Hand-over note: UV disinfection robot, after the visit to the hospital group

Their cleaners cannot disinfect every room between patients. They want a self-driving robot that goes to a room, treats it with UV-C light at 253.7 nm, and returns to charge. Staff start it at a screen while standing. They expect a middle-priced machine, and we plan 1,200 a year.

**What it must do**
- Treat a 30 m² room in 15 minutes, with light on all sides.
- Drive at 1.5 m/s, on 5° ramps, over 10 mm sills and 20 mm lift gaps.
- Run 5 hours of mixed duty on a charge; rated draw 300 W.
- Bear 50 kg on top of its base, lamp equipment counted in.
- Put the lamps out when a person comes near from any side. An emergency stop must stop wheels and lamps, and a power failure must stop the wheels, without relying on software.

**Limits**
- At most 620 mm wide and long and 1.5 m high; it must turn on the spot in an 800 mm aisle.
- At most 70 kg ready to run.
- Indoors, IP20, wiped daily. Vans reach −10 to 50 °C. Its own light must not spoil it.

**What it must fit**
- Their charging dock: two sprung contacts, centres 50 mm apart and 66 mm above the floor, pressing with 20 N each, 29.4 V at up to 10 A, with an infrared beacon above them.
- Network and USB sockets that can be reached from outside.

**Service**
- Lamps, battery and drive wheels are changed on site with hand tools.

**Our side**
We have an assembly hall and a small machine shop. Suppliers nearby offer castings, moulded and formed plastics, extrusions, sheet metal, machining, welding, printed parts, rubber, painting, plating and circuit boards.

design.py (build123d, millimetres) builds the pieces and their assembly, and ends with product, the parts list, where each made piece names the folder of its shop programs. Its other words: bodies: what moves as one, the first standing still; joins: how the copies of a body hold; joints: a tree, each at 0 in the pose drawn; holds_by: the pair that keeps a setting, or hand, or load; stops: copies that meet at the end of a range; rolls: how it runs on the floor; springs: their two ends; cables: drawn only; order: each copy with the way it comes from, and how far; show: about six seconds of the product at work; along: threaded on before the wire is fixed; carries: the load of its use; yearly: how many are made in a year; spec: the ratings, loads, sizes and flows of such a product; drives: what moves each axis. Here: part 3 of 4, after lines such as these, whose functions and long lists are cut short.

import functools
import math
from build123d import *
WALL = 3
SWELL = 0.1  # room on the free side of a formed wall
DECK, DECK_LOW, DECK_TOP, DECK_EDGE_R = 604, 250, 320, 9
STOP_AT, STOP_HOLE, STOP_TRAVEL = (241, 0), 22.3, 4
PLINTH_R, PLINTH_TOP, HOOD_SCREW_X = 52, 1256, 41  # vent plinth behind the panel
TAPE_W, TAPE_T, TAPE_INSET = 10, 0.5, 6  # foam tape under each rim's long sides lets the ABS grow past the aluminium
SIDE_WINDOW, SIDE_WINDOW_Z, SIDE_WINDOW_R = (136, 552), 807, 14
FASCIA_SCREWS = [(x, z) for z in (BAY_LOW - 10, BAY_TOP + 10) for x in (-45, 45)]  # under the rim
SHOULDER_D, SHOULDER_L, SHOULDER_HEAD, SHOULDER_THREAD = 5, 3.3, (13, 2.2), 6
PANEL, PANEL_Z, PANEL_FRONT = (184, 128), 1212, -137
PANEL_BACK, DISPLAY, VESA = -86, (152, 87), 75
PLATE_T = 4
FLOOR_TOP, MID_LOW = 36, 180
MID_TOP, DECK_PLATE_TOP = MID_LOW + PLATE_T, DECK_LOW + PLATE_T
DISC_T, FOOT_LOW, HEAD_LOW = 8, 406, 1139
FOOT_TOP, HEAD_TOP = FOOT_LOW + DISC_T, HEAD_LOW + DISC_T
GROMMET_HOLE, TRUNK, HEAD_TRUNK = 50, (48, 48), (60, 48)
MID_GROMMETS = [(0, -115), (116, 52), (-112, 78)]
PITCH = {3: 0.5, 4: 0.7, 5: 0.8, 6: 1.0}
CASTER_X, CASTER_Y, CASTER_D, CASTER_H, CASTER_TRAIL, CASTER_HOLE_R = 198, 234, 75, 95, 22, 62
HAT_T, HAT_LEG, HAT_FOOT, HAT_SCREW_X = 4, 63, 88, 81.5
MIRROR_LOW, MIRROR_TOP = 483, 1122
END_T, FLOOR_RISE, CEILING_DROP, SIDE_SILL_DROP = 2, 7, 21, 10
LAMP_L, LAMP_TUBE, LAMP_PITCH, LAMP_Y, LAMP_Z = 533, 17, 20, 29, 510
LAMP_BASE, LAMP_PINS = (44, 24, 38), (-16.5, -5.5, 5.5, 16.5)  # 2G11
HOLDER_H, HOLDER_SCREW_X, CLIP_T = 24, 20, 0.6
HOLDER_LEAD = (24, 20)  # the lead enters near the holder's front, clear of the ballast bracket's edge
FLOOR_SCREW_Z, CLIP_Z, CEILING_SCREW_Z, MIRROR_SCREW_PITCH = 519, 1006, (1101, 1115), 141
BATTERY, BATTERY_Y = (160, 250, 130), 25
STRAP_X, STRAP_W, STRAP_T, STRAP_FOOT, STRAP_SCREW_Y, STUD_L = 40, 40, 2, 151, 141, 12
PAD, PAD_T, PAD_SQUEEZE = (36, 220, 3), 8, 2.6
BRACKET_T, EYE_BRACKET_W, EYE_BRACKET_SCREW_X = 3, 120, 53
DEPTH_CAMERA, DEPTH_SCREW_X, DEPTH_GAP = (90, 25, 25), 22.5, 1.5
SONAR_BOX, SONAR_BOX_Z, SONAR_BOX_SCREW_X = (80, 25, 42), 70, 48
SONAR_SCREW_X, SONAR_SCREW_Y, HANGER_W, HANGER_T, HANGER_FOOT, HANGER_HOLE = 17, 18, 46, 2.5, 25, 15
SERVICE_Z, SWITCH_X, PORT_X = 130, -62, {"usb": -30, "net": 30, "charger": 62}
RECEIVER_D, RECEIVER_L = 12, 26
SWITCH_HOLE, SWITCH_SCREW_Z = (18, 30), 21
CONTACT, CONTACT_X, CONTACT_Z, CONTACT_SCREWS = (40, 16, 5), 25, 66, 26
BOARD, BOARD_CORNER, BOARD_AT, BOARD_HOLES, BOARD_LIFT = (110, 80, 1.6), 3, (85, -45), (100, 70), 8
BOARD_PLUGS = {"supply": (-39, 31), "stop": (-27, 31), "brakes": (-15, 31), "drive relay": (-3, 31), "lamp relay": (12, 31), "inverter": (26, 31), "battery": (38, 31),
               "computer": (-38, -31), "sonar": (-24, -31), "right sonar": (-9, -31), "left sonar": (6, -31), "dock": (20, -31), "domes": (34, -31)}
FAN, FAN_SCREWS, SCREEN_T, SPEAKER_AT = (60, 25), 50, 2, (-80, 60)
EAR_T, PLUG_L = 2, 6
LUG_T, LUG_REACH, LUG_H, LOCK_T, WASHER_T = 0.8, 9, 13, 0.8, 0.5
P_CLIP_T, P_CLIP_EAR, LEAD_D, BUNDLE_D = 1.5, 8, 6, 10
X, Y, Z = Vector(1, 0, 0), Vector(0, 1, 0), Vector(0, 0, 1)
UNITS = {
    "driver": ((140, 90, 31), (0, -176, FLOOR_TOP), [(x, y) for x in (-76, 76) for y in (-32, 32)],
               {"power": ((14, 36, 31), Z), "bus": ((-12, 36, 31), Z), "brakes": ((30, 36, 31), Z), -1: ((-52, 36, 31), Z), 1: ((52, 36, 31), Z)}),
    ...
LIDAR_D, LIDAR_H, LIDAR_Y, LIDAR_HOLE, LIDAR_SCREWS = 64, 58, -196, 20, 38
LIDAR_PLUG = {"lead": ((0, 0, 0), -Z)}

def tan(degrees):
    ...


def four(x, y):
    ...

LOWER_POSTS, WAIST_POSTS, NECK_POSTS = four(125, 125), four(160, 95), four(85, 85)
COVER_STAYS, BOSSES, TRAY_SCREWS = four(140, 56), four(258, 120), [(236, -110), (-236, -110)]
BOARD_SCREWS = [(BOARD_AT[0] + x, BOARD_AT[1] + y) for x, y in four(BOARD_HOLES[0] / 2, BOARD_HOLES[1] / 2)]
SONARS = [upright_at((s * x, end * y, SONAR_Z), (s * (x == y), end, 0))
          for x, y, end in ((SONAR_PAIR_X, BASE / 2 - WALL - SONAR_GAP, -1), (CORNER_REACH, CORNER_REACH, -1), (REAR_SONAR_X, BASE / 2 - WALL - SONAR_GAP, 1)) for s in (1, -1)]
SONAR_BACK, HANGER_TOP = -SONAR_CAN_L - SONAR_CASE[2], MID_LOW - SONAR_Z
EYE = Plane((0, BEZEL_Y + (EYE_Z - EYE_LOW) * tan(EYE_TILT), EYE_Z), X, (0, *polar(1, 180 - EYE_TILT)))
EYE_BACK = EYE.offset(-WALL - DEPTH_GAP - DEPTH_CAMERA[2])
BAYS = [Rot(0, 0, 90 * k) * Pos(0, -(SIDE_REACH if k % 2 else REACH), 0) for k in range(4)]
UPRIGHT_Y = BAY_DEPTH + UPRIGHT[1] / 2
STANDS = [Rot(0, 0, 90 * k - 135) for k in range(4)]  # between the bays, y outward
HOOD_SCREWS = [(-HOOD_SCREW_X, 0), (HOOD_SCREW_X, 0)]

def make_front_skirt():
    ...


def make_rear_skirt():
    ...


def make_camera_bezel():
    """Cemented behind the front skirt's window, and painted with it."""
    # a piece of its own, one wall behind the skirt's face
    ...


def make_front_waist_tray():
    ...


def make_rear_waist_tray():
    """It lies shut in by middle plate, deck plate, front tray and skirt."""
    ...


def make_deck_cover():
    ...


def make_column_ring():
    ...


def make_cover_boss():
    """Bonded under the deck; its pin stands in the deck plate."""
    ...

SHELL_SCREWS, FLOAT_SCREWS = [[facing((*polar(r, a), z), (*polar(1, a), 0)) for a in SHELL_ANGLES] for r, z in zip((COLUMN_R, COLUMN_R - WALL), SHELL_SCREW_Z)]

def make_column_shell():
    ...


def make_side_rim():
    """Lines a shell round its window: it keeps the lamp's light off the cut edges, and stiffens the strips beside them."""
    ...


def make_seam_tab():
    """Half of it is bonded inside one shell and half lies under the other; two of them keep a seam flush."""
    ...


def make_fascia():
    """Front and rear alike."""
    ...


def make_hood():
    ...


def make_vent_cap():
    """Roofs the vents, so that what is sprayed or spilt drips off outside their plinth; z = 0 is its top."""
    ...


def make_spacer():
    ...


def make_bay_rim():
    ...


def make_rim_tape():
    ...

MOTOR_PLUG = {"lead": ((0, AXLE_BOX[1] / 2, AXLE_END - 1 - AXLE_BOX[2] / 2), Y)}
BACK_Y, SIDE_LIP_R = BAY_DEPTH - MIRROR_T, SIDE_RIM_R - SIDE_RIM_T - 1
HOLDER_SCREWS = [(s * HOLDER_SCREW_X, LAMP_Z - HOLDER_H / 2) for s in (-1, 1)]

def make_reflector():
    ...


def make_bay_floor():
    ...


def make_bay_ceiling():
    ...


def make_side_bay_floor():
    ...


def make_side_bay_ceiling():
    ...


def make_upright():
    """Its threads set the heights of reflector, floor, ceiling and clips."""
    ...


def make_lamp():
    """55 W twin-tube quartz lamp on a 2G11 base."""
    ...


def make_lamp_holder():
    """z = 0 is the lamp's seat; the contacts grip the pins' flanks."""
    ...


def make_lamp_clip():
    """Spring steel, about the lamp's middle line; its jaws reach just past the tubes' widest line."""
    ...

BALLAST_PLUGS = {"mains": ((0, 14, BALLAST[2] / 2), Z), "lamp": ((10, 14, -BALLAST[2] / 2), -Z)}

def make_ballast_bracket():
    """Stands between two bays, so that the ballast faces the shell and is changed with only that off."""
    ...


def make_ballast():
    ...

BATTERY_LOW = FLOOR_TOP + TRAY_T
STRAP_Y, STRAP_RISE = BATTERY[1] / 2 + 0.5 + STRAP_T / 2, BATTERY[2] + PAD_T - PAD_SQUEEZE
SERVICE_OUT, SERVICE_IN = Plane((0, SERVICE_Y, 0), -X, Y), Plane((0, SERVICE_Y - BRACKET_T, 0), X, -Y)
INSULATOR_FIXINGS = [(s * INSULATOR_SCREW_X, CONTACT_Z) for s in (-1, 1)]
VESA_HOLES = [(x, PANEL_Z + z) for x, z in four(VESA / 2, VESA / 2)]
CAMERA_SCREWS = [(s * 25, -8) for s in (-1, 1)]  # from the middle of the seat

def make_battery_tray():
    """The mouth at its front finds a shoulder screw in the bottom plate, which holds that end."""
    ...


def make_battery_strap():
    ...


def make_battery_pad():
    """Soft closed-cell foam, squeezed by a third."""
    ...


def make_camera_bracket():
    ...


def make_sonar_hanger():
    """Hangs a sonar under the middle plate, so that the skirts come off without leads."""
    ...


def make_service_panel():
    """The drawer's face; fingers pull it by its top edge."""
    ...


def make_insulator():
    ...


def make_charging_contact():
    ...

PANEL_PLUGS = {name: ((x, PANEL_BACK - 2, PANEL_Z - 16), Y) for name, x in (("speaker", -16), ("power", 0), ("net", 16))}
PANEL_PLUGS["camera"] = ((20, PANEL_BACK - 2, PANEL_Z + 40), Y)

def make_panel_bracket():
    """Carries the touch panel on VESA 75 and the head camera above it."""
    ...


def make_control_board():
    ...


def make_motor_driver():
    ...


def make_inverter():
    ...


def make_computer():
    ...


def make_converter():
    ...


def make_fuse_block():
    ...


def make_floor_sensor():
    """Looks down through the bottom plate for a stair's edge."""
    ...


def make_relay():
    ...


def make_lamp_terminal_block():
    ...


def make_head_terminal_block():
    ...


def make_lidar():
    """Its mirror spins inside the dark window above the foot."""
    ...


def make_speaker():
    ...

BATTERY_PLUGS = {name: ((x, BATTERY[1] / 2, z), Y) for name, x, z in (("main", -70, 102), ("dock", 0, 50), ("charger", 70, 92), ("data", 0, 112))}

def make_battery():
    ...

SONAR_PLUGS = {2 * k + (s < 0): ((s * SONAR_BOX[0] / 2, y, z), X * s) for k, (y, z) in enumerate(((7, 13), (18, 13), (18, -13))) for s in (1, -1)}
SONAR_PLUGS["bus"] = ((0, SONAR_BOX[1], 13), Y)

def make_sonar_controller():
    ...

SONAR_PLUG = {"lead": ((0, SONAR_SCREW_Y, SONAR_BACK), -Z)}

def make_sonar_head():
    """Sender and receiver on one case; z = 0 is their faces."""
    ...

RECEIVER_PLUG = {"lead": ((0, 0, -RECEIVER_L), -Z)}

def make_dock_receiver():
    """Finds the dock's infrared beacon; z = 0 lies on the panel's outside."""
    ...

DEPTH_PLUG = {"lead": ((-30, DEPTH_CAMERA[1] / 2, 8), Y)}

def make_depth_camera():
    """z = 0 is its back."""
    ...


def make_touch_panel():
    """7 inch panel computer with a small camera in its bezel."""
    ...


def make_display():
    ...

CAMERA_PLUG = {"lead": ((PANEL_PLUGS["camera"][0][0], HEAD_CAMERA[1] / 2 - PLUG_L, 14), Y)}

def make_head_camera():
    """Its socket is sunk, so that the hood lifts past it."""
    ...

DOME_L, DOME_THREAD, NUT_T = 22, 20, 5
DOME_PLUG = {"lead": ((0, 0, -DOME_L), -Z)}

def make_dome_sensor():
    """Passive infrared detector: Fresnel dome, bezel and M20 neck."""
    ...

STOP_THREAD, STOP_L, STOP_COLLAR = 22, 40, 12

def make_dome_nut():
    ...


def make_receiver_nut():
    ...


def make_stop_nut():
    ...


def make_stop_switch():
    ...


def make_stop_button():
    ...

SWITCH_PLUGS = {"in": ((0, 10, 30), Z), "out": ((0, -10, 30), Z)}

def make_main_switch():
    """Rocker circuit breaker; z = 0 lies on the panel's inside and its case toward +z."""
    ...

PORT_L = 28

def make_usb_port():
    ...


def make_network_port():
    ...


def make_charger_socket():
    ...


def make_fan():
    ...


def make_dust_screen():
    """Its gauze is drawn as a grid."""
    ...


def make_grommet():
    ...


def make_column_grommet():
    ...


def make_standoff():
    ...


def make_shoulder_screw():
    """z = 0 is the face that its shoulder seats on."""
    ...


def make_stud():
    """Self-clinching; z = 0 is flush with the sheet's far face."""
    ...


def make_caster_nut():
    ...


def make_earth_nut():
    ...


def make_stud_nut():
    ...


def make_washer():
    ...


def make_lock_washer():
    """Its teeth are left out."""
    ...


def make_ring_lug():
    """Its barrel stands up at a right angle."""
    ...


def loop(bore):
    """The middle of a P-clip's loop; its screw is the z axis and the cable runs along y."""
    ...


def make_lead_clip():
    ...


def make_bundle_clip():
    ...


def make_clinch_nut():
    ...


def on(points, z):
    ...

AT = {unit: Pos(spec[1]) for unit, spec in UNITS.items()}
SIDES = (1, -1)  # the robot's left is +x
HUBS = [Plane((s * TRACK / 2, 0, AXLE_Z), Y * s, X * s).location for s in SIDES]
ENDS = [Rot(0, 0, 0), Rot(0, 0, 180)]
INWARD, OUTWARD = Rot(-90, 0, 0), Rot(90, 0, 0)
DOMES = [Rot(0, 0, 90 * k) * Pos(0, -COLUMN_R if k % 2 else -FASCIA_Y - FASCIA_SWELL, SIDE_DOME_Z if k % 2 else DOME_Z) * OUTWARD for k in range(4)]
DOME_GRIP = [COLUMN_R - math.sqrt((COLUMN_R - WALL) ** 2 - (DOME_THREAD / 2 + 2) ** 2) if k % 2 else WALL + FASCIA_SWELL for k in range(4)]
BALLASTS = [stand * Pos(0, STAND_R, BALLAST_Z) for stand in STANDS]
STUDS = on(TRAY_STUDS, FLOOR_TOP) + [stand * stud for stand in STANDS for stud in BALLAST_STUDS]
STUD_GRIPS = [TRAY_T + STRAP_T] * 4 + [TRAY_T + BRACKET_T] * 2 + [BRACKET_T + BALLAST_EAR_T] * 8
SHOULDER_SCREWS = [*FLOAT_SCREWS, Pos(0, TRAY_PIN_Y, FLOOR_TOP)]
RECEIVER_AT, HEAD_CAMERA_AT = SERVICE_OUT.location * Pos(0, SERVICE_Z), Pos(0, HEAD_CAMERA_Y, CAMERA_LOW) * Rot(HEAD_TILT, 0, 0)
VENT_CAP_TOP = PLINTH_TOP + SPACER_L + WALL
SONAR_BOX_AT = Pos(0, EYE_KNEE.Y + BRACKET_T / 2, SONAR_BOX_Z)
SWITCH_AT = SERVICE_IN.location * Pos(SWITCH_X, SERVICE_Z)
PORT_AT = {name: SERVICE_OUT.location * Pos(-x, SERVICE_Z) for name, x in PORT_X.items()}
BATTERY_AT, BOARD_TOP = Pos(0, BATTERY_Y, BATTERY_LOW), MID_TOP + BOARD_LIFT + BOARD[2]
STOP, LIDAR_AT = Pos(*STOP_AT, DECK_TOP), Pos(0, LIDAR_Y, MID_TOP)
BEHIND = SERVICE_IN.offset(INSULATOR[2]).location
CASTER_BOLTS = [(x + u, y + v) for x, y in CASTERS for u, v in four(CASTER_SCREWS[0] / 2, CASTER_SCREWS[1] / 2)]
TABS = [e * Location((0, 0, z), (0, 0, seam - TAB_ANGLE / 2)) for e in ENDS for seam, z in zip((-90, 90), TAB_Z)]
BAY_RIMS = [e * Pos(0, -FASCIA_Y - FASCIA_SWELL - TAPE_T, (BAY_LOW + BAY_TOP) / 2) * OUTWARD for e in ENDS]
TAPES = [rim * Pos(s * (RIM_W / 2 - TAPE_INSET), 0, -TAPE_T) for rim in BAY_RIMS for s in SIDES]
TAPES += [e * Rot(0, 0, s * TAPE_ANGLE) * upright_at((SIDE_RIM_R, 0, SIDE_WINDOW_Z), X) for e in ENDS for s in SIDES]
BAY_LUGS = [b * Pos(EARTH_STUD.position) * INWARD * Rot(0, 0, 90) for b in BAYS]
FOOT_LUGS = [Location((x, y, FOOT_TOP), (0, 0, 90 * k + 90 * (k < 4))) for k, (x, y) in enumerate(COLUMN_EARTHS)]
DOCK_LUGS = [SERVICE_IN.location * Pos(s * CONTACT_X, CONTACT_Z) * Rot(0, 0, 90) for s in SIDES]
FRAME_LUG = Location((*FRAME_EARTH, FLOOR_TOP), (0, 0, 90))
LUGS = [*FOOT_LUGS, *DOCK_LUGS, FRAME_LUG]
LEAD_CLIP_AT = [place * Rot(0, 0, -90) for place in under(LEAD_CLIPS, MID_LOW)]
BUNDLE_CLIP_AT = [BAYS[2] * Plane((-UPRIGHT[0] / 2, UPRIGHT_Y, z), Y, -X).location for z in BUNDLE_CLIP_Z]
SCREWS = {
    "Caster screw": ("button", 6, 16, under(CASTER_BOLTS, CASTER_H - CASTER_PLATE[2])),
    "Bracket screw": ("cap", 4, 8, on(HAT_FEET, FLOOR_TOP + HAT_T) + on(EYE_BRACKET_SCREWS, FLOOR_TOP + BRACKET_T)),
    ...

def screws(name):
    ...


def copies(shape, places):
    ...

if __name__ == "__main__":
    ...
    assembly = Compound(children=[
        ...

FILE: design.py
        Pos(0, 0, FLOOR_TOP) * make_battery_tray(),  # Battery tray-1
        BATTERY_AT * make_battery(),  # Battery-1
        *copies(make_battery_strap(), on([(-STRAP_X, BATTERY_Y), (STRAP_X, BATTERY_Y)], BATTERY_LOW)),  # Battery strap
        *copies(make_battery_pad(), on([(-STRAP_X, BATTERY_Y), (STRAP_X, BATTERY_Y)], BATTERY_LOW + STRAP_RISE - PAD_T)),  # Battery pad
        AT["driver"] * make_motor_driver(),  # Motor driver-1
        AT["inverter"] * make_inverter(),  # Inverter-1
        AT["computer"] * make_computer(),  # Computer-1
        AT["converter"] * make_converter(),  # Converter-1
        AT["fuse block"] * make_fuse_block(),  # Fuse block-1
        *copies(make_relay(), [AT["drive relay"], AT["lamp relay"]]),  # Relay
        LIDAR_AT * make_lidar(),  # Lidar-1
        AT["mains block"] * make_lamp_terminal_block(),  # Lamp terminal block-1
        AT["head block"] * make_head_terminal_block(),  # Head terminal block-1
        AT["speaker"] * make_speaker(),  # Speaker-1
        Pos(*BOARD_AT, MID_TOP + BOARD_LIFT) * make_control_board(),  # Control board-1
        *copies(make_standoff(), on(BOARD_SCREWS, MID_LOW)),  # Standoff
        *copies(make_grommet(), on(MID_GROMMETS, MID_LOW) + on([TRUNK], DECK_LOW)),  # Grommet
        *copies(make_column_grommet(), [Pos(*TRUNK, FOOT_LOW), Pos(*HEAD_TRUNK, HEAD_LOW)]),  # Column grommet
        Pos(0, 0, 0) * make_camera_bracket(),  # Camera bracket-1
        EYE_BACK.location * make_depth_camera(),  # Depth camera-1
        SONAR_BOX_AT * make_sonar_controller(),  # Sonar controller-1
        *copies(make_sonar_head(), SONARS),  # Sonar head
        *copies(make_sonar_hanger(), SONARS),  # Sonar hanger
        *copies(make_floor_sensor(), [AT["floor sensor 1"], AT["floor sensor 2"]]),  # Floor sensor
        RECEIVER_AT * make_dock_receiver(),  # Dock receiver-1
        RECEIVER_AT * Pos(0, 0, -BRACKET_T - NUT_T) * make_receiver_nut(),  # Receiver nut-1
        Pos(0, 0, 0) * make_service_panel(),  # Service panel-1
        SWITCH_AT * make_main_switch(),  # Main switch-1
        PORT_AT["usb"] * make_usb_port(),  # USB port-1
        PORT_AT["net"] * make_network_port(),  # Network port-1
        PORT_AT["charger"] * make_charger_socket(),  # Charger socket-1
        SERVICE_IN.location * Pos(0, CONTACT_Z) * make_insulator(),  # Insulator-1
        *copies(make_charging_contact(), [SERVICE_IN.location * Pos(s * CONTACT_X, CONTACT_Z, -CONTACT[2]) for s in SIDES]),  # Charging contact
        ENDS[0] * make_front_skirt(),  # Front skirt-1
        Pos(0, 0, 0) * make_camera_bezel(),  # Camera bezel-1
        ENDS[1] * make_rear_skirt(),  # Rear skirt-1
        Pos(0, 0, 0) * make_front_waist_tray(),  # Front waist tray-1
        Pos(0, 0, 0) * make_rear_waist_tray(),  # Rear waist tray-1
        Pos(0, 0, 0) * make_deck_cover(),  # Deck cover-1
        *copies(make_cover_boss(), on(BOSSES, DECK_PLATE_TOP)),  # Cover boss
        Pos(0, 0, SWELL) * make_column_ring(),  # Column ring-1
        STOP * make_stop_switch(),  # Stop switch-1
        STOP * make_stop_button(),  # Stop button-1
        STOP * Pos(0, 0, -WALL - NUT_T) * make_stop_nut(),  # Stop nut-1
        *copies(make_upright(), [b * Pos(0, UPRIGHT_Y, FOOT_TOP) for b in BAYS]),  # Upright
        *copies(make_reflector(), BAYS),  # Reflector
        *copies(make_bay_floor(), BAYS[0::2]),  # Bay floor
        *copies(make_bay_ceiling(), BAYS[0::2]),  # Bay ceiling
        *copies(make_side_bay_floor(), BAYS[1::2]),  # Side bay floor
        *copies(make_side_bay_ceiling(), BAYS[1::2]),  # Side bay ceiling
        *copies(make_clinch_nut(), [b * Pos(x, END_T, z) * INWARD for b in BAYS[0::2] for x, z in FASCIA_SCREWS]),  # Clinch nut
        *copies(make_lamp_holder(), [b * Pos(0, LAMP_Y, LAMP_Z) for b in BAYS]),  # Lamp holder
        *copies(make_lamp_clip(), [b * Pos(0, LAMP_Y, CLIP_Z) for b in BAYS]),  # Lamp clip
        *copies(make_lamp(), [b * Pos(0, LAMP_Y, LAMP_Z) for b in BAYS]),  # UV lamp
        *copies(make_ballast_bracket(), STANDS),  # Ballast bracket
        *copies(make_ballast(), BALLASTS),  # Ballast
        Pos(0, 0, HEAD_TOP) * make_fan(),  # Fan-1
        Pos(0, 0, HEAD_TOP + FAN[1]) * make_dust_screen(),  # Dust screen-1
        Pos(0, 0, 0) * make_panel_bracket(),  # Panel bracket-1
        Pos(0, 0, 0) * make_touch_panel(),  # Touch panel-1
        Pos(0, PANEL_FRONT + 1, PANEL_Z + 1) * OUTWARD * make_display(),  # Display-1
        HEAD_CAMERA_AT * make_head_camera(),  # Head camera-1
        *copies(make_fascia(), ENDS),  # Fascia
        *copies(make_bay_rim(), BAY_RIMS),  # Bay rim
        Pos(0, 0, 0) * make_hood(),  # Hood-1
        *copies(make_spacer(), on(HOOD_SCREWS, PLINTH_TOP)),  # Spacer
        Pos(0, 0, VENT_CAP_TOP) * make_vent_cap(),  # Vent cap-1
        *copies(make_column_shell(), ENDS),  # Column shell
        *copies(make_side_rim(), [e * Pos(0, 0, SIDE_WINDOW_Z) for e in ENDS]),  # Side rim
        *copies(make_rim_tape(), TAPES),  # Rim tape
        *copies(make_seam_tab(), TABS),  # Seam tab
        *copies(make_dome_sensor(), DOMES),  # Dome sensor
        *copies(make_dome_nut(), [d * Pos(0, 0, -grip - NUT_T) for d, grip in zip(DOMES, DOME_GRIP)]),  # Dome nut
        *copies(make_lead_clip(), LEAD_CLIP_AT),  # Lead clip
        *copies(make_bundle_clip(), BUNDLE_CLIP_AT),  # Bundle clip
        *copies(make_ring_lug(), LUGS + BAY_LUGS),  # Ring lug
        *copies(make_lock_washer(), [lug * Pos(0, 0, LUG_T) for lug in LUGS]),  # Lock washer
        *copies(make_washer(), [BEHIND * Pos(x, z) for x, z in INSULATOR_FIXINGS]),  # Washer
        *copies(make_earth_nut(), [lug * Pos(0, 0, LUG_T) for lug in BAY_LUGS]),  # Earth nut
        *copies(make_caster_nut(), on(CASTER_BOLTS, CASTER_H + HAT_T)),  # Caster nut
        *copies(make_stud(), STUDS),  # Stud
        *copies(make_stud_nut(), [stud * Pos(0, 0, grip) for stud, grip in zip(STUDS, STUD_GRIPS)]),  # Stud nut
        *copies(make_shoulder_screw(), SHOULDER_SCREWS),  # Shoulder screw
        *screws("Caster screw"),  # Caster screw
        *screws("Bracket screw"),  # Bracket screw
        *screws("Cap screw"),  # Cap screw
        *screws("Post screw"),  # Post screw
        *screws("Foot screw"),  # Foot screw
        *screws("Bar screw"),  # Bar screw
        *screws("Bar top screw"),  # Bar top screw
        *screws("Guide screw"),  # Guide screw
        *screws("Seat screw"),  # Seat screw
        *screws("Drawer screw"),  # Drawer screw
        *screws("Hanger screw"),  # Hanger screw
        *screws("Sonar screw"),  # Sonar screw
        *screws("Unit screw"),  # Unit screw
        *screws("Column screw"),  # Column screw
        *screws("Earth screw"),  # Earth screw
        *screws("Terminal screw"),  # Terminal screw
        *screws("Earth stud"),  # Earth stud
        *screws("Clip screw"),  # Clip screw
        *screws("Bay screw"),  # Bay screw
        *screws("Depth camera screw"),  # Depth camera screw
        *screws("Sonar box screw"),  # Sonar box screw
        *screws("Port screw"),  # Port screw
        *screws("Contact screw"),  # Contact screw
        *screws("Insulator screw"),  # Insulator screw
        *screws("Lidar screw"),  # Lidar screw
        *screws("Board screw"),  # Board screw
        *screws("Tray screw"),  # Tray screw
        *screws("Stay screw"),  # Stay screw
        *screws("Ring screw"),  # Ring screw
        *screws("Upright screw"),  # Upright screw
        *screws("Reflector screw"),  # Reflector screw
        *screws("Holder screw"),  # Holder screw
        *screws("Fan screw"),  # Fan screw
        *screws("Hood stay screw"),  # Hood stay screw
        *screws("Hood screw"),  # Hood screw
        *screws("Head camera screw"),  # Head camera screw
        *screws("Panel screw"),  # Panel screw
        *screws("Fascia screw"),  # Fascia screw
        *screws("Shell screw"),  # Shell screw
        *screws("Skirt screw"),  # Skirt screw
    ])


# ---------------------------------------------------------------- Cables
_ = None
RED, BLACK, GREY, BLUE, ORANGE, EARTH = "red plastic", "black rubber", "grey plastic", "blue plastic", "orange plastic", "#8db82a plastic"


def tip(place, plug):
    at, way = plug
    return (place * Pos(Vector(at) + way * PLUG_L)).position


def port(unit, name):
    return tip(AT[unit], UNITS[unit][3][name])


def pad(name):
    return Vector(BOARD_AT[0] + BOARD_PLUGS[name][0], BOARD_AT[1] + BOARD_PLUGS[name][1], BOARD_TOP)


def spot(place, *at):
    return (place * Pos(*at)).position


def barrel(lug):
    return spot(lug, LUG_REACH, 0, LUG_H)


def bundled(u, v, x, y):
    """Corners of a rising cable: over to its place (u, v) in the bundle clips, and on to (x, y)."""
    low, high = [spot(clip, *loop(BUNDLE_D)) for clip in BUNDLE_CLIP_AT]
    return (_, _, low.Z - 120), (low.X + u, low.Y + v, low.Z - 20), (_, _, high.Z + 20), (x, y, high.Z + 120)

def lead(d, finish, start, *corners, first="frame", moving=1):
    """A cable through its corners, each rounded to 3.6 diameters; _ keeps a coordinate."""
    path = [Vector(start)]
    for corner in corners:
        path.append(Vector(*[old if new is None else new for old, new in zip(path[-1], corner)]))
    ways = [(b - a).normalized() for a, b in zip(path, path[1:])]
    stations = [(path[0], ways[0])]
    for corner, before, after in zip(path[1:], ways, ways[1:]):
        back = 3.6 * d * tan(before.get_angle(after) / 2)
        stations += [(corner - before * back, before), (corner + after * back, after)]
    stations.append((path[-1], ways[-1]))
    return {"d": d, "finish": finish, "through": [[first if k < moving else "frame", [round(v, 1) for v in at], [round(v, 3) for v in way]] for k, (at, way) in enumerate(stations)]}


def across(start, z, end):
    """Corners of a cable that leaves start plumb, crosses at the height z, and meets end plumb."""
    return start, (_, _, z), (end.X, end.Y, _), end


def sonar_lead(k):
    start, s = tip(SONAR_BOX_AT, SONAR_PLUGS[k]), SONAR_PLUGS[k][1].X
    end = tip(SONARS[k], SONAR_PLUG["lead"])
    over = [(s * 95, -205, end.Z), (s * 185, -200, _)] if k > 1 else []
    return lead(3, GREY, start, (s * 64, _, _), *over, end - Plane(SONARS[k]).z_dir * 16, end)


def floor_lead(k):
    start, end = tip(SONAR_BOX_AT, SONAR_PLUGS[4 + k]), port(f"floor sensor {k + 1}", "lead")
    return lead(3, GREY, start, (SIDES[k] * 62, _, _), (end.X, _, end.Z), end)


def rear_sonar_lead(k, name, riser, *way):
    s, end = SIDES[k], pad(name)
    return lead(3, GREY, tip(SONARS[4 + k], SONAR_PLUG["lead"]), (_, 225, _), (s * 144, 160, 150), (_, 105, _), (*riser, _), *way, (end.X, end.Y, _), end)


def drawer_loop(x, riser, low):
    """Corners of a lead that leaves the drawer: it hangs in a loop beside the battery, so that the drawer comes out 150 before it is unplugged."""
    return (x, _, _), (_, 146, _), (_, _, low), (*riser, _)


def dome_lead(k, side, hang, riser):
    """It hangs in a loop behind the reflectors, long enough to take the cover off and unplug it."""
    start, end = tip(DOMES[k], DOME_PLUG["lead"]), port("head block", k)
    return lead(3, GREY, start, start - Plane(DOMES[k]).z_dir * 13, spot(BAYS[k], side * 24, 42, MIRROR_TOP + 8), (*hang, _), (_, _, 1030 - 8 * k), (*riser, _), (_, _, 1197 + 4 * k), (end.X, end.Y, _), end)


def ballast_lead(k):
    end = tip(BALLASTS[k], BALLAST_PLUGS["mains"])
    return lead(5, ORANGE, port("mains block", k), (_, _, 484), spot(STANDS[k], 0, 78, 520), (_, _, end.Z + 40), (end.X, end.Y, _), end)


def earth_lead(k):
    start, end = barrel(BAY_LUGS[k]), barrel(FOOT_LUGS[k])
    out = start + Plane(BAYS[k]).y_dir * 12
    return lead(3, EARTH, start, out, (_, _, start.Z - 18), (end.X, end.Y, end.Z + 30), end)


def motor_lead(k, side):
    """Its loop takes up the suspension's travel and lets the plug hang out below; the clip keeps the pull off the driver."""
    s, clip = SIDES[k], spot(LEAD_CLIP_AT[k], *loop(LEAD_D))
    return lead(LEAD_D, BLACK, tip(HUBS[k], MOTOR_PLUG["lead"]), (_, _, 155), (s * 151, -50, _), (_, _, 64), (_, clip.Y, _), (_, _, clip.Z), (s * 78, _, _), (s * 52, -140, 120), port("driver", s),
                first=f"{side} carrier", moving=2)


def lamp_lead(k):
    end = spot(BAYS[k], *HOLDER_LEAD, LAMP_Z - HOLDER_H)
    return lead(5, GREY, *across(tip(BALLASTS[k], BALLAST_PLUGS["lamp"]), 455, end))


# Rails and what hangs on them:
#   25.6 V, 25 A: battery (its own protection board and thermistor) - main switch and breaker - fuse block, in 2 x 2.5 mm2.
#     15 A fuse - drive relay - two-channel driver - each hub motor (3 phases, 5 A peak; Hall sensors, encoder and brake in the same cable).
#     20 A fuse - lamp relay - inverter (12.4 A on a flat battery).      2 A fuse - control board.      5 A fuse - converter.
#     Control board - the driver's through terminal - both brakes, 0.5 A. Without current they close: 2 x 4 N m stop the robot from 1.5 m/s in 0.74 m and hold it on 5 degrees.
#   220 V, 1.1 A: inverter (its own output fuse and earth-leakage trip) - lamp terminal block - four ballasts, in 3 cores - four 55 W lamps (4 cores each).
#     Earth, in green and yellow: inverter - its own screw on a bare spot of the bottom plate; terminal block - foot plate - a stud on each reflector.
#   12 V, 8 A: converter - computer (which feeds lidar and depth camera), and head terminal block - touch panel (speaker, head camera) and fan.
#   5 V, 1 A: control board - its microcontroller, the sonar controller (four front sonars, two floor sensors), two rear sonars, the dock receiver, four dome sensors.
#   Stop button: one opening contact feeds the drive relay and the brakes, the other the lamp relay and the inverter's enable input. The computer stays on.
#   Lamps: the four domes' contacts lie in one loop, which holds the lamp relay without the microcontroller; a person, a broken core or a lost supply opens it.
#     The microcontroller reads the loop and drops the inverter's enable as a second channel. It reads both relays' mirror contacts, and starts nothing behind a welded one.
#     The inverter's input is precharged from the board, and it is enabled only once the relay has closed.
#   The leads' JST plugs at the control board, by series and ways: supply XH 2, battery data and computer XH 3, sonars XH 4, domes XH 5;
#     brakes XA 2, inverter XA 3, stop button XA 4; dock receiver PH 3, drive relay PH 4, lamp relay PH 5
#   29.4 V in: dock contacts (10 A) and charger socket (4 A) - the battery's charge inputs, so that the bare contacts are dead off the dock.
#     The dock is a machine of its own and is left out. Each cable is drawn as one strand whatever its cores
cables = [
    lead(7, RED, tip(BATTERY_AT, BATTERY_PLUGS["main"]), (_, 180, _), (SWITCH_X, 212, _), tip(SWITCH_AT, SWITCH_PLUGS["in"])),
    lead(7, RED, tip(SWITCH_AT, SWITCH_PLUGS["out"]), (_, 215, _), (-98, 185, _), (_, 146, _), (_, _, 62), (-100, 88, _), (_, _, 212), (-38, 120, _), port("fuse block", "in")),
    lead(7, RED, port("fuse block", "drive"), port("drive relay", "in")),
    lead(7, RED, port("drive relay", "out"), (_, -112, _), (_, _, 145), (_, -140, 98), port("driver", "power")),
    lead(7, RED, port("fuse block", "lamp"), port("lamp relay", "in")),
    lead(7, RED, port("lamp relay", "out"), (_, 42, _), (124, _, _), port("inverter", "in")),
    lead(5, RED, port("fuse block", "converter"), port("converter", "in")),
    lead(4, RED, port("fuse block", "board"), (_, 100, _), (28, 70, _), (_, 20, _), (46, -14, _), pad("supply")),
    lead(5, RED, port("converter", "computer"), (_, 130, _), (-138, 100, _), (_, 72, _), (-174, 48, _), (_, 10, _), port("computer", "power")),
    lead(4, RED, port("converter", "head"), (_, 132, _), (-70, 100, 230), (38, 56, _), *bundled(-1, 2.6, 46, 54), (_, _, 1186), (7, 81, _), port("head block", "power")),
    lead(6, ORANGE, port("inverter", "out"), (_, _, 226), (56, 59, _), (_, _, 448), (34, 48, 470), (0, 6, _), port("mains block", "in")),
    lead(3, BLACK, *across(pad("inverter"), 214, port("inverter", "remote"))),
    *[ballast_lead(k) for k in range(4)],
    *[lamp_lead(k) for k in range(4)],
    lead(3, EARTH, port("inverter", "earth"), (_, barrel(FRAME_LUG).Y, _), barrel(FRAME_LUG)),
    lead(3, EARTH, *across(port("mains block", "earth"), 452, barrel(FOOT_LUGS[4]))),
    *[earth_lead(k) for k in range(4)],
    motor_lead(0, "left"), motor_lead(1, "right"),
    lead(3, BLACK, pad("brakes"), (_, _, 224), (-13, -108, _), (_, _, 115), (30, -120, 98), (_, -140, 88), port("driver", "brakes")),
    lead(5, RED, tip(BATTERY_AT, BATTERY_PLUGS["charger"]), (_, 180, _), (PORT_X["charger"], 215, _), spot(PORT_AT["charger"], 0, 0, -PORT_L)),
    *[lead(3.5, finish, tip(BATTERY_AT, BATTERY_PLUGS["dock"]) + X * 2 * k, (_, 190, _), (end.X, 230, end.Z), end) for finish, k, end in zip((RED, BLACK), SIDES, map(barrel, DOCK_LUGS))],
    lead(3, GREY, tip(BATTERY_AT, BATTERY_PLUGS["data"]), (_, 172, _), *drawer_loop(-87, (-102, 68), 48), (_, _, 236), (-20, 2, _), (100, -40, _), (123, -14, _), pad("battery")),
    lead(3, GREY, tip(RECEIVER_AT, RECEIVER_PLUG["lead"]), (_, 222, _), (_, 200, 156), *drawer_loop(-91, (-112, 62), 52), (_, _, 240), (-20, -12, _), (105, -76, _), pad("dock")),
    lead(4, BLACK, pad("stop"), (_, _, 214), (62, 42, 226), (_, _, 290), (150, 10, _), (200, 0, 262), (STOP_AT[0], _, _), spot(STOP, 0, 0, -STOP_L)),
    lead(3, BLACK, pad("drive relay"), (_, _, 245), (20, 14, _), (14, 130, _), port("drive relay", "coil")),
    lead(3, BLACK, pad("lamp relay"), (_, _, 243), (104, 104, _), (72, 130, _), port("lamp relay", "coil")),
    lead(4, GREY, pad("computer"), (_, _, 217), (10, -54, _), port("computer", "board")),
    lead(4, GREY, pad("sonar"), (_, _, 226), (9, -127, _), (_, _, 160), (20, -195, 120), (0, -195, SONAR_BOX_Z + 13), tip(SONAR_BOX_AT, SONAR_PLUGS["bus"])),
    *[sonar_lead(k) for k in range(4)],
    *[floor_lead(k) for k in range(2)],
    rear_sonar_lead(0, "left sonar", (122, 67), (_, _, 222), (142, 30, _), (136, -30, _)),
    rear_sonar_lead(1, "right sonar", (-127, 72), (_, _, 234), (-100, 0, _)),
    lead(4, GREY, pad("domes"), (_, _, 230), (88, -40, _), (90, 10, _), (52, 36, _), *bundled(2.8, 0.3, 54, 47), (_, _, 1192), (21, 81, _), port("head block", "in")),
    dome_lead(0, 1, (30, -50), (64, 32)),
    dome_lead(1, 1, (82, 24), (72, 60)),
    dome_lead(2, -1, (26, 54), (55, 64)),
    dome_lead(3, 1, (-80, -24), (72, 42)),
    lead(4, BLACK, port("computer", "depth"), (-7, _, _), (_, -126, _), (_, _, 150), (-30, -175, _), spot(EYE_BACK.location, -30, 40, 8), tip(EYE_BACK.location, DEPTH_PLUG["lead"])),
    lead(4, BLACK, port("computer", "lidar"), (-1, _, _), (_, -131, _), (_, _, 152), (0, LIDAR_Y, _), tip(LIDAR_AT, LIDAR_PLUG["lead"])),
    lead(4, GREY, port("computer", "driver"), (5, _, _), (_, -120, _), (_, _, 135), (-12, -140, 102), port("driver", "bus")),
    lead(5, BLUE, spot(PORT_AT["net"], 0, 0, -PORT_L), (_, 228, _), (_, 186, 170), *drawer_loop(-111.5, (-112, 90), 70), (_, _, 220), (-70, 76, _), (-35, _, 198), (0, _, _), (_, 5, _), port("computer", "net")),
    lead(4, BLACK, spot(PORT_AT["usb"], 0, 0, -PORT_L), (_, 232, _), (_, 208, 163), *drawer_loop(-105.5, (-108, 77), 58), (_, _, 203), (-70, 64, _), (-7, _, 198), (_, 22, _), port("computer", "usb")),
    lead(5, BLUE, port("computer", "panel"), (10, _, _), (38, 40, _), *bundled(-1.3, -2.1, 46, 42), (_, _, 1188), (58, 8, 1196), (_, -24, _), (16, -58, _), tip(Pos(), PANEL_PLUGS["net"])),
    lead(4, RED, port("head block", "panel"), (_, _, 1205), (0, -15, _), (_, -55, 1196), tip(Pos(), PANEL_PLUGS["power"])),
    lead(3, BLACK, port("head block", "fan"), (_, _, 1186), (-12, 56, _), (_, 46, 1162), (_, FAN[0] / 2, _)),
    lead(3, BLACK, port("speaker", "lead"), (_, -15, _), (-16, -60, 1196), tip(Pos(), PANEL_PLUGS["speaker"])),
    lead(4, BLACK, tip(HEAD_CAMERA_AT, CAMERA_PLUG["lead"]), spot(HEAD_CAMERA_AT, 20, 50, 14), (_, _, PANEL_PLUGS["camera"][0][2]), tip(Pos(), PANEL_PLUGS["camera"])),
]


# ---------------------------------------------------------------- The product
def some(name, *numbers):
    return [f"{name}-{n}" for n in numbers]


def run(name, first, last):
    return some(name, *range(first, last + 1))


def made(material, finish, **more):
    return {"material": material, "finish": finish, **more}


def bought(what, finish, grams, material="ABS", **more):
    return {"bought": what, "finish": finish, "grams": grams, "material": material, **more}


def thread(d, start, end, male=False):
    return {"male": male, "d": d, "pitch": PITCH.get(d, 1), "from": list(start), "to": list(end)}


def put(names, way=Z, travel=60):
    return {"put": [names] if isinstance(names, str) else names, "from": list(way), "travel": travel}


def first(*names):
    return {"put": list(names)}


def aside(name, *steps):
    return {"group": name, "steps": list(steps)}


def aim(place):
    return Plane(place).z_dir


def drive_in(name, *numbers, past=4):
    """Steps for screws, those that point the same way together."""
    ways = {}
    for n in numbers or range(1, len(SCREWS[name][3]) + 1):
        ways.setdefault(tuple(round(v, 4) + 0 for v in aim(SCREWS[name][3][n - 1])), []).append(f"{name}-{n}")
    return [put(names, way, SCREWS[name][2] + past) for way, names in ways.items()]


WHITE, GLOSS_BLACK, POWDER = "#f0f0ec plastic", "#17181a plastic", "black paint"
WHITE_PAINT, BLACK_PAINT, COVER_SHEET = "#f0f0ec paint", "#17181a paint", "ABS V0"  # two-pack polyurethane keeps the UV-C off the flame-retardant sheet
SHEET_ALUMINIUM, BAR_ALUMINIUM = "aluminium 5052-H32", "aluminium 6061-T6"
HUB_MOTOR = "hub servo motor wheel 160 x 45, 24 V 50 W, with Hall sensors, 1024-line encoder and spring-applied brake 4 N m, 6 W"
CASTER = "plate swivel castor 75 x 28, double ball race, 60 kg"
STOP_UNIT = "emergency stop switch 22 mm, latching, 2 NC, 24 V 3 A"
PANEL_UNIT = "7 inch touch panel computer 12 V 8 W"
STANDARD = {"cap": "ISO4762", "button": "ISO7380", "sunk": "ISO10642"}
MADE = {
    "Bottom plate": made("mild steel S235", POWDER), "Middle plate": made(SHEET_ALUMINIUM, "aluminium"), "Deck plate": made(SHEET_ALUMINIUM, POWDER),
    "Foot plate": made(BAR_ALUMINIUM, "aluminium"), "Head plate": made(BAR_ALUMINIUM, "aluminium"),
    **{name: made(BAR_ALUMINIUM, "aluminium") for name in ("Lower post", "Waist post", "Neck post", "Cover stay", "Hood stay", "Side bar", "Wheel carrier")},
    "Caster bracket": made("mild steel S235", "zinc steel"), "Axle cap": made("mild steel S235", "zinc steel"), "Guide post": made("hardened shaft steel", "steel"),
    "Spring": made("spring steel", "steel"),
    **{name: made("steel DC01", "zinc steel") for name in ("Battery tray", "Battery strap", "Camera bracket")},
    "Service panel": made("steel DC01", POWDER), "Panel bracket": made("steel DC01", POWDER),
    "Battery pad": made("foam", "black rubber"), "Insulator": made("acetal (POM)", "black plastic"), "Charging contact": made("copper", "nickel"),
    "Control board": made("FR4", "green"),
    **{name: made(COVER_SHEET, WHITE_PAINT) for name in ("Front skirt", "Rear skirt", "Deck cover", "Column shell", "Camera bezel")},
    **{name: made(COVER_SHEET, BLACK_PAINT) for name in ("Front waist tray", "Rear waist tray", "Column ring", "Fascia", "Hood", "Vent cap")},
    "Cover boss": made("ABS", WHITE), "Seam tab": made(COVER_SHEET, WHITE), "Spring seat": made("acetal (POM)", "black plastic"),
    "Upright": made("aluminium 6063-T6", "aluminium"), "Ballast bracket": made(SHEET_ALUMINIUM, "aluminium"), "Sonar hanger": made("steel DC01", "zinc steel"),
    **{name: made(SHEET_ALUMINIUM, "polished aluminium") for name in ("Reflector", "Bay floor", "Bay ceiling", "Side bay floor", "Side bay ceiling", "Bay rim", "Side rim")},
}
BOUGHT = {
    "Motor axle": bought(HUB_MOTOR, "steel", 180, "steel C45"), "Motor stator": bought(HUB_MOTOR, "copper", 950, "electrical steel M400-50A"),
    "Motor encoder": bought(HUB_MOTOR, "green plastic", 25), "Motor rotor": bought(HUB_MOTOR, "dark grey paint", 1160, "aluminium A380"),
    "Bearing inner ring": bought(HUB_MOTOR, "steel", 16, "bearing steel 100Cr6"), "Bearing outer ring": bought(HUB_MOTOR, "steel", 23, "bearing steel 100Cr6"),
    "Brake magnet": bought(HUB_MOTOR, "zinc steel", 380, "mild steel S235"), "Brake lining": bought(HUB_MOTOR, "dark grey plastic", 6, "phenolic laminate"),
    "Tyre": bought(HUB_MOTOR, "black rubber", 330, "rubber"),
    "Caster plate": bought(CASTER, "zinc steel", 170, "steel DC01"), "Caster fork": bought(CASTER, "zinc steel", 165, "steel DC01"), "Caster wheel": bought(CASTER, "dark grey plastic", 115, "PA6"),
    "Guide bush": bought("sintered bronze bush 12 x 16 x 20", "bronze", 13, "sintered bronze"),
    "Buffer": bought("rubber buffer ring 12 x 18 x 6", "black rubber", 1, "rubber NR"),
    "Battery": bought("LiFePO4 battery pack 25.6 V 40 Ah with protection board, thermistor and diode-blocked charge inputs", "#2463b4 plastic", 9000),
    "Motor driver": bought("two-channel servo driver 24 V 2 x 10 A, CAN, with a through terminal for the brakes", "black paint", 430, "aluminium 6063-T6"),
    "Inverter": bought("sine inverter 24 V to 220 V 300 W with remote enable input, output fuse, earth-leakage trip and thermal cut-out", "aluminium", 800, "aluminium 6063-T6"),
    "Computer": bought("fanless navigation computer 12 V 15 W with Wi-Fi and inertial sensor", "dark grey paint", 700, "aluminium 6063-T6"),
    "Converter": bought("DC converter 24 V to 12 V 8 A", "aluminium", 240, "aluminium A380"),
    "Fuse block": bought("blade fuse block 4-way 32 V 60 A with negative bus", "black plastic", 160, "PBT-GF30 V0"),
    "Relay": bought("DC power relay 24 V coil, 40 A, with mirror contact", "black plastic", 70, "PBT-GF30 V0"),
    "Lidar": bought("time-of-flight lidar 20 m, 12 V 3 W", GLOSS_BLACK, 190, threads=[thread(4, (x, y, 0), (x, y, 8)) for x, y in four(LIDAR_SCREWS / 2, LIDAR_SCREWS / 2)]),
    "Lamp terminal block": bought("shrouded plug-in terminal block 6-way 250 V 10 A", "orange plastic", 35, "PA6 V0"),
    "Head terminal block": bought("plug-in terminal block 8-way 30 V 5 A", "green plastic", 35, "PA6 V0"),
    "Speaker": bought("boxed speaker 4 ohm 3 W", "black plastic", 55),
    "Standoff": {"bought": f"STANDOFF M3x{PLATE_T + BOARD_LIFT}"}, "Clinch nut": {"bought": "CLINCH M3"},
    "Caster nut": {"bought": "ISO10511 M6"}, "Earth nut": {"bought": "ISO10511 M4"}, "Washer": {"bought": "ISO7089 M3"},
    "Stud": {"bought": f"STUD M4x{STUD_L}"}, "Stud nut": {"bought": "ISO10511 M4"},
    "Guide washer": bought("large washer ISO 7093 for M5, 5.3 x 15 x 1.2", "zinc steel", 1.5, "mild steel S235"),
    "Shoulder screw": bought("low-head shoulder screw M4, shoulder 5 x 3.3", "white paint", 3, "stainless steel 304", threads=[thread(4, (0, 0, 0), (0, 0, -SHOULDER_THREAD), True)]),
    "Rim tape": bought(f"double-sided acrylic foam tape {TAPE_W} x {TAPE_T}, stretch-release", "grey rubber", 2, "foam"),
    "Spacer": bought("nylon spacer 4.3 x 8 x 10", "black plastic", 0.4, "PA6"),
    "Lock washer": bought("serrated lock washer for M4, 4.3 x 8", "zinc steel", 0.2, "spring steel"),
    "Ring lug": bought("crimp ring lug for M4, 90 degrees, 1.5 to 2.5 mm2", "steel", 1.5, "copper"),
    "Lead clip": bought(f"nylon P-clip for cable {LEAD_D}", "black plastic", 1, "PA6"), "Bundle clip": bought(f"nylon P-clip for cable {BUNDLE_D}", "black plastic", 1.5, "PA6"),
    "Grommet": bought("rubber grommet for hole 50, panel 4", "black rubber", 6, "rubber EPDM"),
    "Column grommet": bought("rubber grommet for hole 50, panel 8", "black rubber", 8, "rubber EPDM"),
    "Depth camera": bought("colour and depth camera USB 5 V 2 W", GLOSS_BLACK, 75, threads=[thread(3, (s * DEPTH_SCREW_X, 0, 0), (s * DEPTH_SCREW_X, 0, 6)) for s in SIDES]),
    "Sonar controller": bought("ranging controller, 6 channels, I2C, 5 V 0.5 W", "black plastic", 70),
    "Sonar head": bought("twin-transducer ultrasonic ranger 40 kHz, I2C, 5 V 0.1 W", "black plastic", 22,
                         threads=[thread(3, (s * SONAR_SCREW_X, SONAR_SCREW_Y, SONAR_BACK), (s * SONAR_SCREW_X, SONAR_SCREW_Y, SONAR_BACK + 6)) for s in SIDES]),
    "Floor sensor": bought("infrared cliff sensor 5 V 0.1 W", "black plastic", 10),
    "Dock receiver": bought("infrared docking receiver 5 V, M12 panel mount", "black plastic", 5, "PC", threads=[thread(RECEIVER_D, (0, 0, 0), (0, 0, -RECEIVER_L), True)]),
    "Receiver nut": bought("panel nut M12 x 1", "black plastic", 1, "PA6", threads=[thread(RECEIVER_D, (0, 0, 0), (0, 0, NUT_T))]),
    "Main switch": bought("rocker switch and circuit breaker 25 A 32 V", "black plastic", 70, "PA6 V0", threads=[thread(3, (0, s * SWITCH_SCREW_Z, 0), (0, s * SWITCH_SCREW_Z, 6)) for s in SIDES]),
    "USB port": bought("USB 3.0 panel socket, D-series", "black paint", 22, "zinc"), "Network port": bought("RJ45 panel socket, D-series", "black paint", 22, "zinc"),
    "Charger socket": bought("XLR charging socket 30 V 10 A, D-series", "black paint", 26, "zinc"),
    "Stop switch": bought(STOP_UNIT, "#e8b51c plastic", 35, "PA6 V0", threads=[thread(STOP_THREAD, (0, 0, 0), (0, 0, -14), True)]),
    "Stop button": bought(STOP_UNIT, "#c81e1e plastic", 12, "PA6 V0"),
    "Stop nut": bought("panel nut M22 x 1", "black plastic", 2, "PA6", threads=[thread(STOP_THREAD, (0, 0, 0), (0, 0, NUT_T))]),
    "Lamp holder": bought("ceramic lamp holder 2G11 250 V 2 A", "white", 45, "ceramic",
                          threads=[thread(3, (x, BACK_Y - LAMP_Y, z - LAMP_Z), (x, BACK_Y - LAMP_Y - 9, z - LAMP_Z)) for x, z in HOLDER_SCREWS]),
    "Lamp clip": bought("spring clip for 2G11 twin-tube lamp", "steel", 4, "stainless spring steel 301", flexible=True),
    "UV lamp": bought("UV-C quartz lamp 55 W, 2G11, 533 long", "#e9eee9 plastic", 135, "glass"),
    "Ballast": bought("electronic ballast 220 V 55 W", "white paint", 210, "steel DC01"),
    "Fan": bought("fan 60 x 25, 12 V 1.5 W", "black plastic", 60, "PBT-GF30 V0"),
    "Dust screen": bought("dust screen 60 x 60 with steel gauze", "black plastic", 6),
    "Touch panel": bought(PANEL_UNIT, GLOSS_BLACK, 620, threads=[thread(4, (x, PANEL_BACK, z), (x, PANEL_BACK - 9, z)) for x, z in VESA_HOLES]),
    "Display": bought(PANEL_UNIT, "#47548f plastic", 40, "glass"),
    "Head camera": bought("colour and depth camera, field 58 degrees high, USB 5 V 2 W", GLOSS_BLACK, 140, threads=[thread(4, (x, y, 0), (x, y, 9)) for x, y in CAMERA_SCREWS]),
    "Dome sensor": bought("passive infrared sensor 5 V with a contact that opens on alarm and without supply, M20 panel mount", "#deded8 plastic", 10, "HDPE", threads=[thread(DOME_THREAD, (0, 0, 0), (0, 0, -DOME_L), True)]),
    "Dome nut": bought("panel nut M20 x 1", "black plastic", 2, "PA6", threads=[thread(DOME_THREAD, (0, 0, 0), (0, 0, NUT_T))]),
    **{name: {"bought": f"{STANDARD[kind]} M{d}x{length}"} for name, (kind, d, length, places) in SCREWS.items()},
}
for name, finish in (("Shell screw", "white paint"), ("Skirt screw", "white paint"), ("Tray screw", "blackened steel"), ("Hood screw", "blackened steel"), ("Head camera screw", "blackened steel")):
    BOUGHT[name]["finish"] = finish

DRIVE_SIDES = [(k + 1, side, s, [2 * k + 1, 2 * k + 2]) for k, (side, s) in enumerate(zip(("left", "right"), SIDES))]
CASTER_NAMES = ("front left", "rear left", "rear right", "front right")


def motor_fixed(n):
    return [f"Motor axle-{n}", f"Motor stator-{n}", f"Motor encoder-{n}", f"Brake magnet-{n}", *some("Bearing inner ring", 2 * n - 1, 2 * n)]


def motor_turning(n):
    return [f"Motor rotor-{n}", f"Tyre-{n}", f"Brake lining-{n}", *some("Bearing outer ring", 2 * n - 1, 2 * n)]


def caster_steps(n):
    return [aside(f"caster {n}", first(f"Caster bracket-{n}"), put([f"Caster {part}-{n}" for part in ("plate", "fork", "wheel")], -Z, 90),
                  *drive_in("Caster screw", *range(4 * n - 3, 4 * n + 1)), put(run("Caster nut", 4 * n - 3, 4 * n), Z, 12)),
            put(f"@caster {n}", Z, 90)]


def slide_steps(n, side, s, guides):
    return [*[step for g in guides for step in (aside(f"guide {g}", first(f"Guide post-{g}"), put(f"Buffer-{g}", -Z, 15)), put(f"@guide {g}", Z, 20))],
            put(some("Guide washer", *guides), -Z, 10), *drive_in("Guide screw", *guides),
            aside(f"{side} slide", first(f"Wheel carrier-{n}"), put(some("Guide bush", *guides), -Z, 25), put(some("Guide bush", *[g + 4 for g in guides]), Z, 25)),
            put(f"@{side} slide", Z, 140), put(some("Buffer", *[g + 4 for g in guides]), Z, 15), put(f"Spring-{n}", Z, 70)]


def sonar_steps(n):
    return [aside(f"sonar {n}", first(f"Sonar hanger-{n}"), put(f"Sonar head-{n}", aim(SONARS[n - 1]), 15), *drive_in("Sonar screw", 2 * n - 1, 2 * n)), put(f"@sonar {n}", -Z, 20)]


def stand_steps(k):
    return [aside(f"ballast bracket {k + 1}", first(f"Ballast bracket-{k + 1}"), put(some("Stud", 2 * k + 7, 2 * k + 8), -Plane(STANDS[k]).y_dir, 15)), put(f"@ballast bracket {k + 1}")]


def ballast_steps(k):
    out = Plane(STANDS[k]).y_dir
    return [put(f"Ballast-{k + 1}", out, 80), put(some("Stud nut", 2 * k + 7, 2 * k + 8), out, 15)]


def wheel_steps(n):
    """Its lead, which hangs out of the bottom plate, is plugged in; then it goes in from below. A wheel is changed the same way."""
    return [put(motor_fixed(n) + motor_turning(n), -Z, 140), put(f"Axle cap-{n}", -Z), *drive_in("Cap screw", *range(4 * n - 3, 4 * n + 1))]


def lug_steps(lugs, screw_name, *numbers):
    way = aim(LUGS[lugs[0] - 1])
    return [put(some("Ring lug", *lugs), way, 20), put(some("Lock washer", *lugs), way, 20), *drive_in(screw_name, *numbers)]


def bay_steps(k):
    n, half, out = k + 1, k // 2 + 1, aim(BAYS[k] * OUTWARD)
    ends = [f"Side bay {end}-{half}" if k % 2 else f"@{end} {n}" for end in ("floor", "ceiling")]
    nuts = [] if k % 2 else [aside(f"{end} {n}", first(f"Bay {end}-{half}"), put(run("Clinch nut", 4 * half - 3 + 2 * j, 4 * half - 2 + 2 * j), -out, 6)) for j, end in enumerate(("floor", "ceiling"))]
    clips = [put(run("Bundle clip", 1, 2), X, 20), *drive_in("Clip screw", 3, 4)] if k == 2 else []
    return [aside(f"lamp unit {n}", first(f"Upright-{n}"), *clips,
                  aside(f"reflector {n}", first(f"Reflector-{n}"), put(f"Lamp holder-{n}", out), *drive_in("Holder screw", 2 * n - 1, 2 * n)), put(f"@reflector {n}", out),
                  *nuts, *[put(end, out, 80) for end in ends], put(f"Lamp clip-{n}", out),
                  *drive_in("Bay screw", *range(3 * n - 2, 3 * n + 1)), *drive_in("Reflector screw", *range(4 * n - 3, 4 * n + 1)),
                  *drive_in("Earth stud", n), put(f"Ring lug-{len(LUGS) + n}", -out, 15), put(f"Earth nut-{n}", -out, 15)),
            put(f"@lamp unit {n}", out, 200), *drive_in("Upright screw", 2 * n - 1, 2 * n)]


def cover_steps(k, cover):
    """The dome's lead hangs out of the column, and is plugged in just before the cover closes."""
    out = aim(DOMES[k])
    linings = [*[put(f"Seam tab-{n + 1}", -Plane(TABS[n]).x_dir, 20) for n in (k - 1, k)], put(run("Rim tape", k + 4, k + 5), -out, 40), put(f"Side rim-{k // 2 + 1}", -out, 40)] if k % 2 else []
    return [aside(f"cover {k + 1}", first(cover), *linings, put(f"Dome sensor-{k + 1}", out, 35), put(f"Dome nut-{k + 1}", -out, 30)), put(f"@cover {k + 1}", out, 200)]


def lamp_step(k):
    """The base goes into its holder with the lamp leaning out; then the top swings into the clip."""
    lean, bay = 7, BAYS[k]
    up, out = aim(bay * Rot(lean, 0, 0)), aim(bay * OUTWARD)
    return {"put": [f"UV lamp-{k + 1}"], "turn": {"at": list(spot(bay, 0, LAMP_Y - LAMP_BASE[1] / 2, LAMP_Z)), "axis": list(Plane(bay).x_dir), "angle": lean}, "path": [list(up * 60), list(out * 100)]}


order = [
    first("Bottom plate-1"),
    *[step for n in range(1, 5) for step in caster_steps(n)], *drive_in("Bracket screw", *range(1, 17)),
    *[step for side in DRIVE_SIDES for step in slide_steps(*side)], put("Shoulder screw-5", Z, 12),
    put(["Motor driver-1", "Inverter-1", *run("Floor sensor", 1, 2)], Z, 150), *drive_in("Unit screw", *range(1, 13), past=150),
    aside("front sensors", first("Camera bracket-1"), put("Depth camera-1", EYE.z_dir, 30), *drive_in("Depth camera screw"), put("Sonar controller-1", Y, 30), *drive_in("Sonar box screw")),
    put("@front sensors", Z, 150), *drive_in("Bracket screw", 17, 18), *lug_steps([8], "Terminal screw", 3),
    put(run("Lower post", 1, 4) + run("Side bar", 1, 6), Z, 150), *drive_in("Post screw", 1, 2, 3, 4), *drive_in("Bar screw"),
    # The motors' leads, plugged at both ends, are laid in their clips on the bench. The deck rests on the springs 11 off its posts; a light push lets its screws catch and draw it down.
    aside("middle deck", first("Middle plate-1"), put(run("Standoff", 1, 4), -Z, 15), put(run("Grommet", 1, 3), Z, 15), put(run("Waist post", 1, 4)), *drive_in("Post screw", *range(9, 13)),
          put("Lidar-1"), *drive_in("Lidar screw"), put(run("Lead clip", 1, 2) + run("Spring seat", 1, 2), -Z, 15), *drive_in("Clip screw", 1, 2), *drive_in("Seat screw"),
          *[step for n in range(1, 7) for step in sonar_steps(n)], *drive_in("Hanger screw")),
    put("@middle deck", Z, 120), *drive_in("Post screw", 5, 6, 7, 8), put(run("Guide washer", 5, 8), Z, 10), *drive_in("Guide screw", 5, 6, 7, 8), *drive_in("Bar top screw"),
    *wheel_steps(1), *wheel_steps(2),
    aside("drawer", first("Battery tray-1"), put(run("Stud", 1, 6), -Z, 15),
          aside("service", first("Service panel-1"), put("Main switch-1", -Y, 20), put(["USB port-1", "Network port-1", "Charger socket-1", "Dock receiver-1"], Y, 40),
                put("Receiver nut-1", -Y, 35), *drive_in("Port screw"),
                aside("contacts", first("Insulator-1"), put(run("Charging contact", 1, 2), Y, 10), *drive_in("Contact screw"), *lug_steps([6, 7], "Terminal screw", 1, 2)),
                put("@contacts", -Y, 30), put(run("Washer", 1, 2), -Y, 10), *drive_in("Insulator screw")),
          put("@service"), put("Battery-1", Z, 160),
          *[step for n in (1, 2) for step in (aside(f"strap {n}", first(f"Battery strap-{n}"), put(f"Battery pad-{n}", -Z, 150)), put(f"@strap {n}", Z, 150))], put(run("Stud nut", 1, 6), Z, 15)),
    put("@drawer", Y, 450), *drive_in("Drawer screw"),
    put(["Computer-1", "Converter-1", "Fuse block-1", "Relay-1", "Relay-2", "Control board-1"], Z, 80), *drive_in("Unit screw", *range(13, 25), past=70), *drive_in("Board screw"),
    put("Front waist tray-1", Z, 80), *drive_in("Tray screw"),
    aside("upper deck", first("Deck plate-1"), put("Grommet-4", Z, 15), put(run("Neck post", 1, 4) + run("Cover stay", 1, 4)), *drive_in("Post screw", *range(17, 21)), *drive_in("Stay screw")),
    put("@upper deck"), *drive_in("Post screw", *range(13, 17)),
    aside("deck cover", first("Deck cover-1"), put(run("Cover boss", 1, 4), -Z, 80), put(["Stop switch-1", "Stop button-1"], Z, 50), put("Stop nut-1", -Z, 75)),
    put("@deck cover", Z, 170), put("Column ring-1"), *drive_in("Ring screw"),
    aside("column", first("Foot plate-1"), put("Column grommet-1", Z, 15), put("Lamp terminal block-1"), *drive_in("Column screw", 1, 2), *lug_steps(range(1, 6), "Earth screw"),
          *[step for k in range(4) for step in stand_steps(k) + bay_steps(k)], *drive_in("Column screw", *range(9, 17)),
          aside("head", first("Head plate-1"), put("Column grommet-2", Z, 15), put(run("Hood stay", 1, 2)), *drive_in("Hood stay screw")), put("@head"), *drive_in("Upright screw", *range(9, 17))),
    put("@column"), *[{"put": [f"Foot screw-{k + 1}"], "path": [[0, 0, 24], [x, y, 0]]} for k, (x, y) in enumerate(NECK_POSTS)],
    *[step for k in range(4) for step in ballast_steps(k)],
    aside("panel", first("Panel bracket-1"), put("Head camera-1"), *drive_in("Head camera screw"), put(["Touch panel-1", "Display-1"], -Y), *drive_in("Panel screw")),
    put(["Fan-1", "Head terminal block-1", "Speaker-1"], Z, 120), put("Dust screen-1", Z, 90), *drive_in("Fan screw"), put("@panel", Z, 140), *drive_in("Column screw", *range(3, 9)),
    *cover_steps(0, "Fascia-1"), *cover_steps(2, "Fascia-2"), *drive_in("Fascia screw"),
    put(run("Rim tape", 1, 2), -Y, 20), put("Bay rim-1", -Y, 20), put(run("Rim tape", 3, 4), Y, 20), put("Bay rim-2", Y, 20),
    put("Hood-1", Z, 180), put(run("Spacer", 1, 2)), put("Vent cap-1", Z, 80), *drive_in("Hood screw"),
    *cover_steps(1, "Column shell-1"), *cover_steps(3, "Column shell-2"), *drive_in("Shell screw"), *[put(f"Shoulder screw-{k + 1}", aim(place), 15) for k, place in enumerate(FLOAT_SCREWS)],
    aside("front skirt", first("Front skirt-1"), put("Camera bezel-1", Y, 20)), put("@front skirt", -Y, 320),
    put("Rear waist tray-1", Y, 390), put("Rear skirt-1", Y, 320), *drive_in("Skirt screw"),
    *[lamp_step(k) for k in range(4)],
]

product = {
    "name": "UV-C disinfection mobile robot",
    "yearly": 1200,
    "pieces": {**{name: {"folder": name.lower().replace(" ", "_"), **piece} for name, piece in MADE.items()}, **BOUGHT},

    "bodies": {
        "frame": ["Bottom plate-1"],
        **{f"{side} carrier": [f"Wheel carrier-{n}", f"Axle cap-{n}", *run("Cap screw", 4 * n - 3, 4 * n), *some("Guide bush", *guides, *[g + 4 for g in guides]), *motor_fixed(n)] for n, side, s, guides in DRIVE_SIDES},
        **{f"{side} wheel": motor_turning(n) for n, side, s, guides in DRIVE_SIDES},
        **{f"{name} {part}": [f"Caster {part}-{k + 1}"] for k, name in enumerate(CASTER_NAMES) for part in ("fork", "wheel")},
        "stop button": ["Stop button-1"],
    },
    "joins": [
        *[[f"Guide bush-{g + m}", f"Wheel carrier-{n}", "press"] for n, side, s, guides in DRIVE_SIDES for g in guides for m in (0, 4)],
        *[[f"Buffer-{g + m}", f"Guide post-{g}", "press"] for g in range(1, 5) for m in (0, 4)],
        *[[f"Standoff-{n}", "Middle plate-1", "press"] for n in range(1, 5)],
        *[[f"Clinch nut-{k + 1}", f"Bay {'ceiling' if k % 4 > 1 else 'floor'}-{k // 4 + 1}", "press"] for k in range(8)],
        *[[grommet_, plate, "snap"] for grommet_, plate in zip(run("Grommet", 1, 4) + run("Column grommet", 1, 2), (*["Middle plate-1"] * 3, "Deck plate-1", "Foot plate-1", "Head plate-1"))],
        *[[f"Stud-{k + 1}", "Battery tray-1" if k < 6 else f"Ballast bracket-{k // 2 - 2}", "press"] for k in range(len(STUDS))],
        ["Rear waist tray-1", "Middle plate-1", "rests"],
        ["Camera bezel-1", "Front skirt-1", "glue"],  # solvent cement
        *[[f"UV lamp-{n}", f"Lamp clip-{n}", "clamp"] for n in range(1, 5)],  # the holder's spring contacts grip the pins too
        *[[f"Cover boss-{n}", "Deck cover-1", "glue"] for n in range(1, 5)],  # solvent cement
        *[[f"Seam tab-{k + 1}", f"Column shell-{k // 2 + 1}", "glue"] for k in range(4)],  # solvent cement
        *[[f"Battery pad-{n}", f"Battery strap-{n}", "glue"] for n in (1, 2)],  # self-adhesive
        ["Display-1", "Touch panel-1", "glue"],  # bonded by the panel's maker
        *[[f"Rim tape-{k + 1}", f"{piece}-{k // 2 + 1}", "glue"] for k in range(4) for piece in ("Bay rim", "Fascia")],  # self-adhesive; it is pulled out by its end and leaves rim and paint whole
        *[[f"Rim tape-{k + 5}", f"{piece}-{k // 2 + 1}", "glue"] for k in range(4) for piece in ("Side rim", "Column shell")],  # self-adhesive
    ],
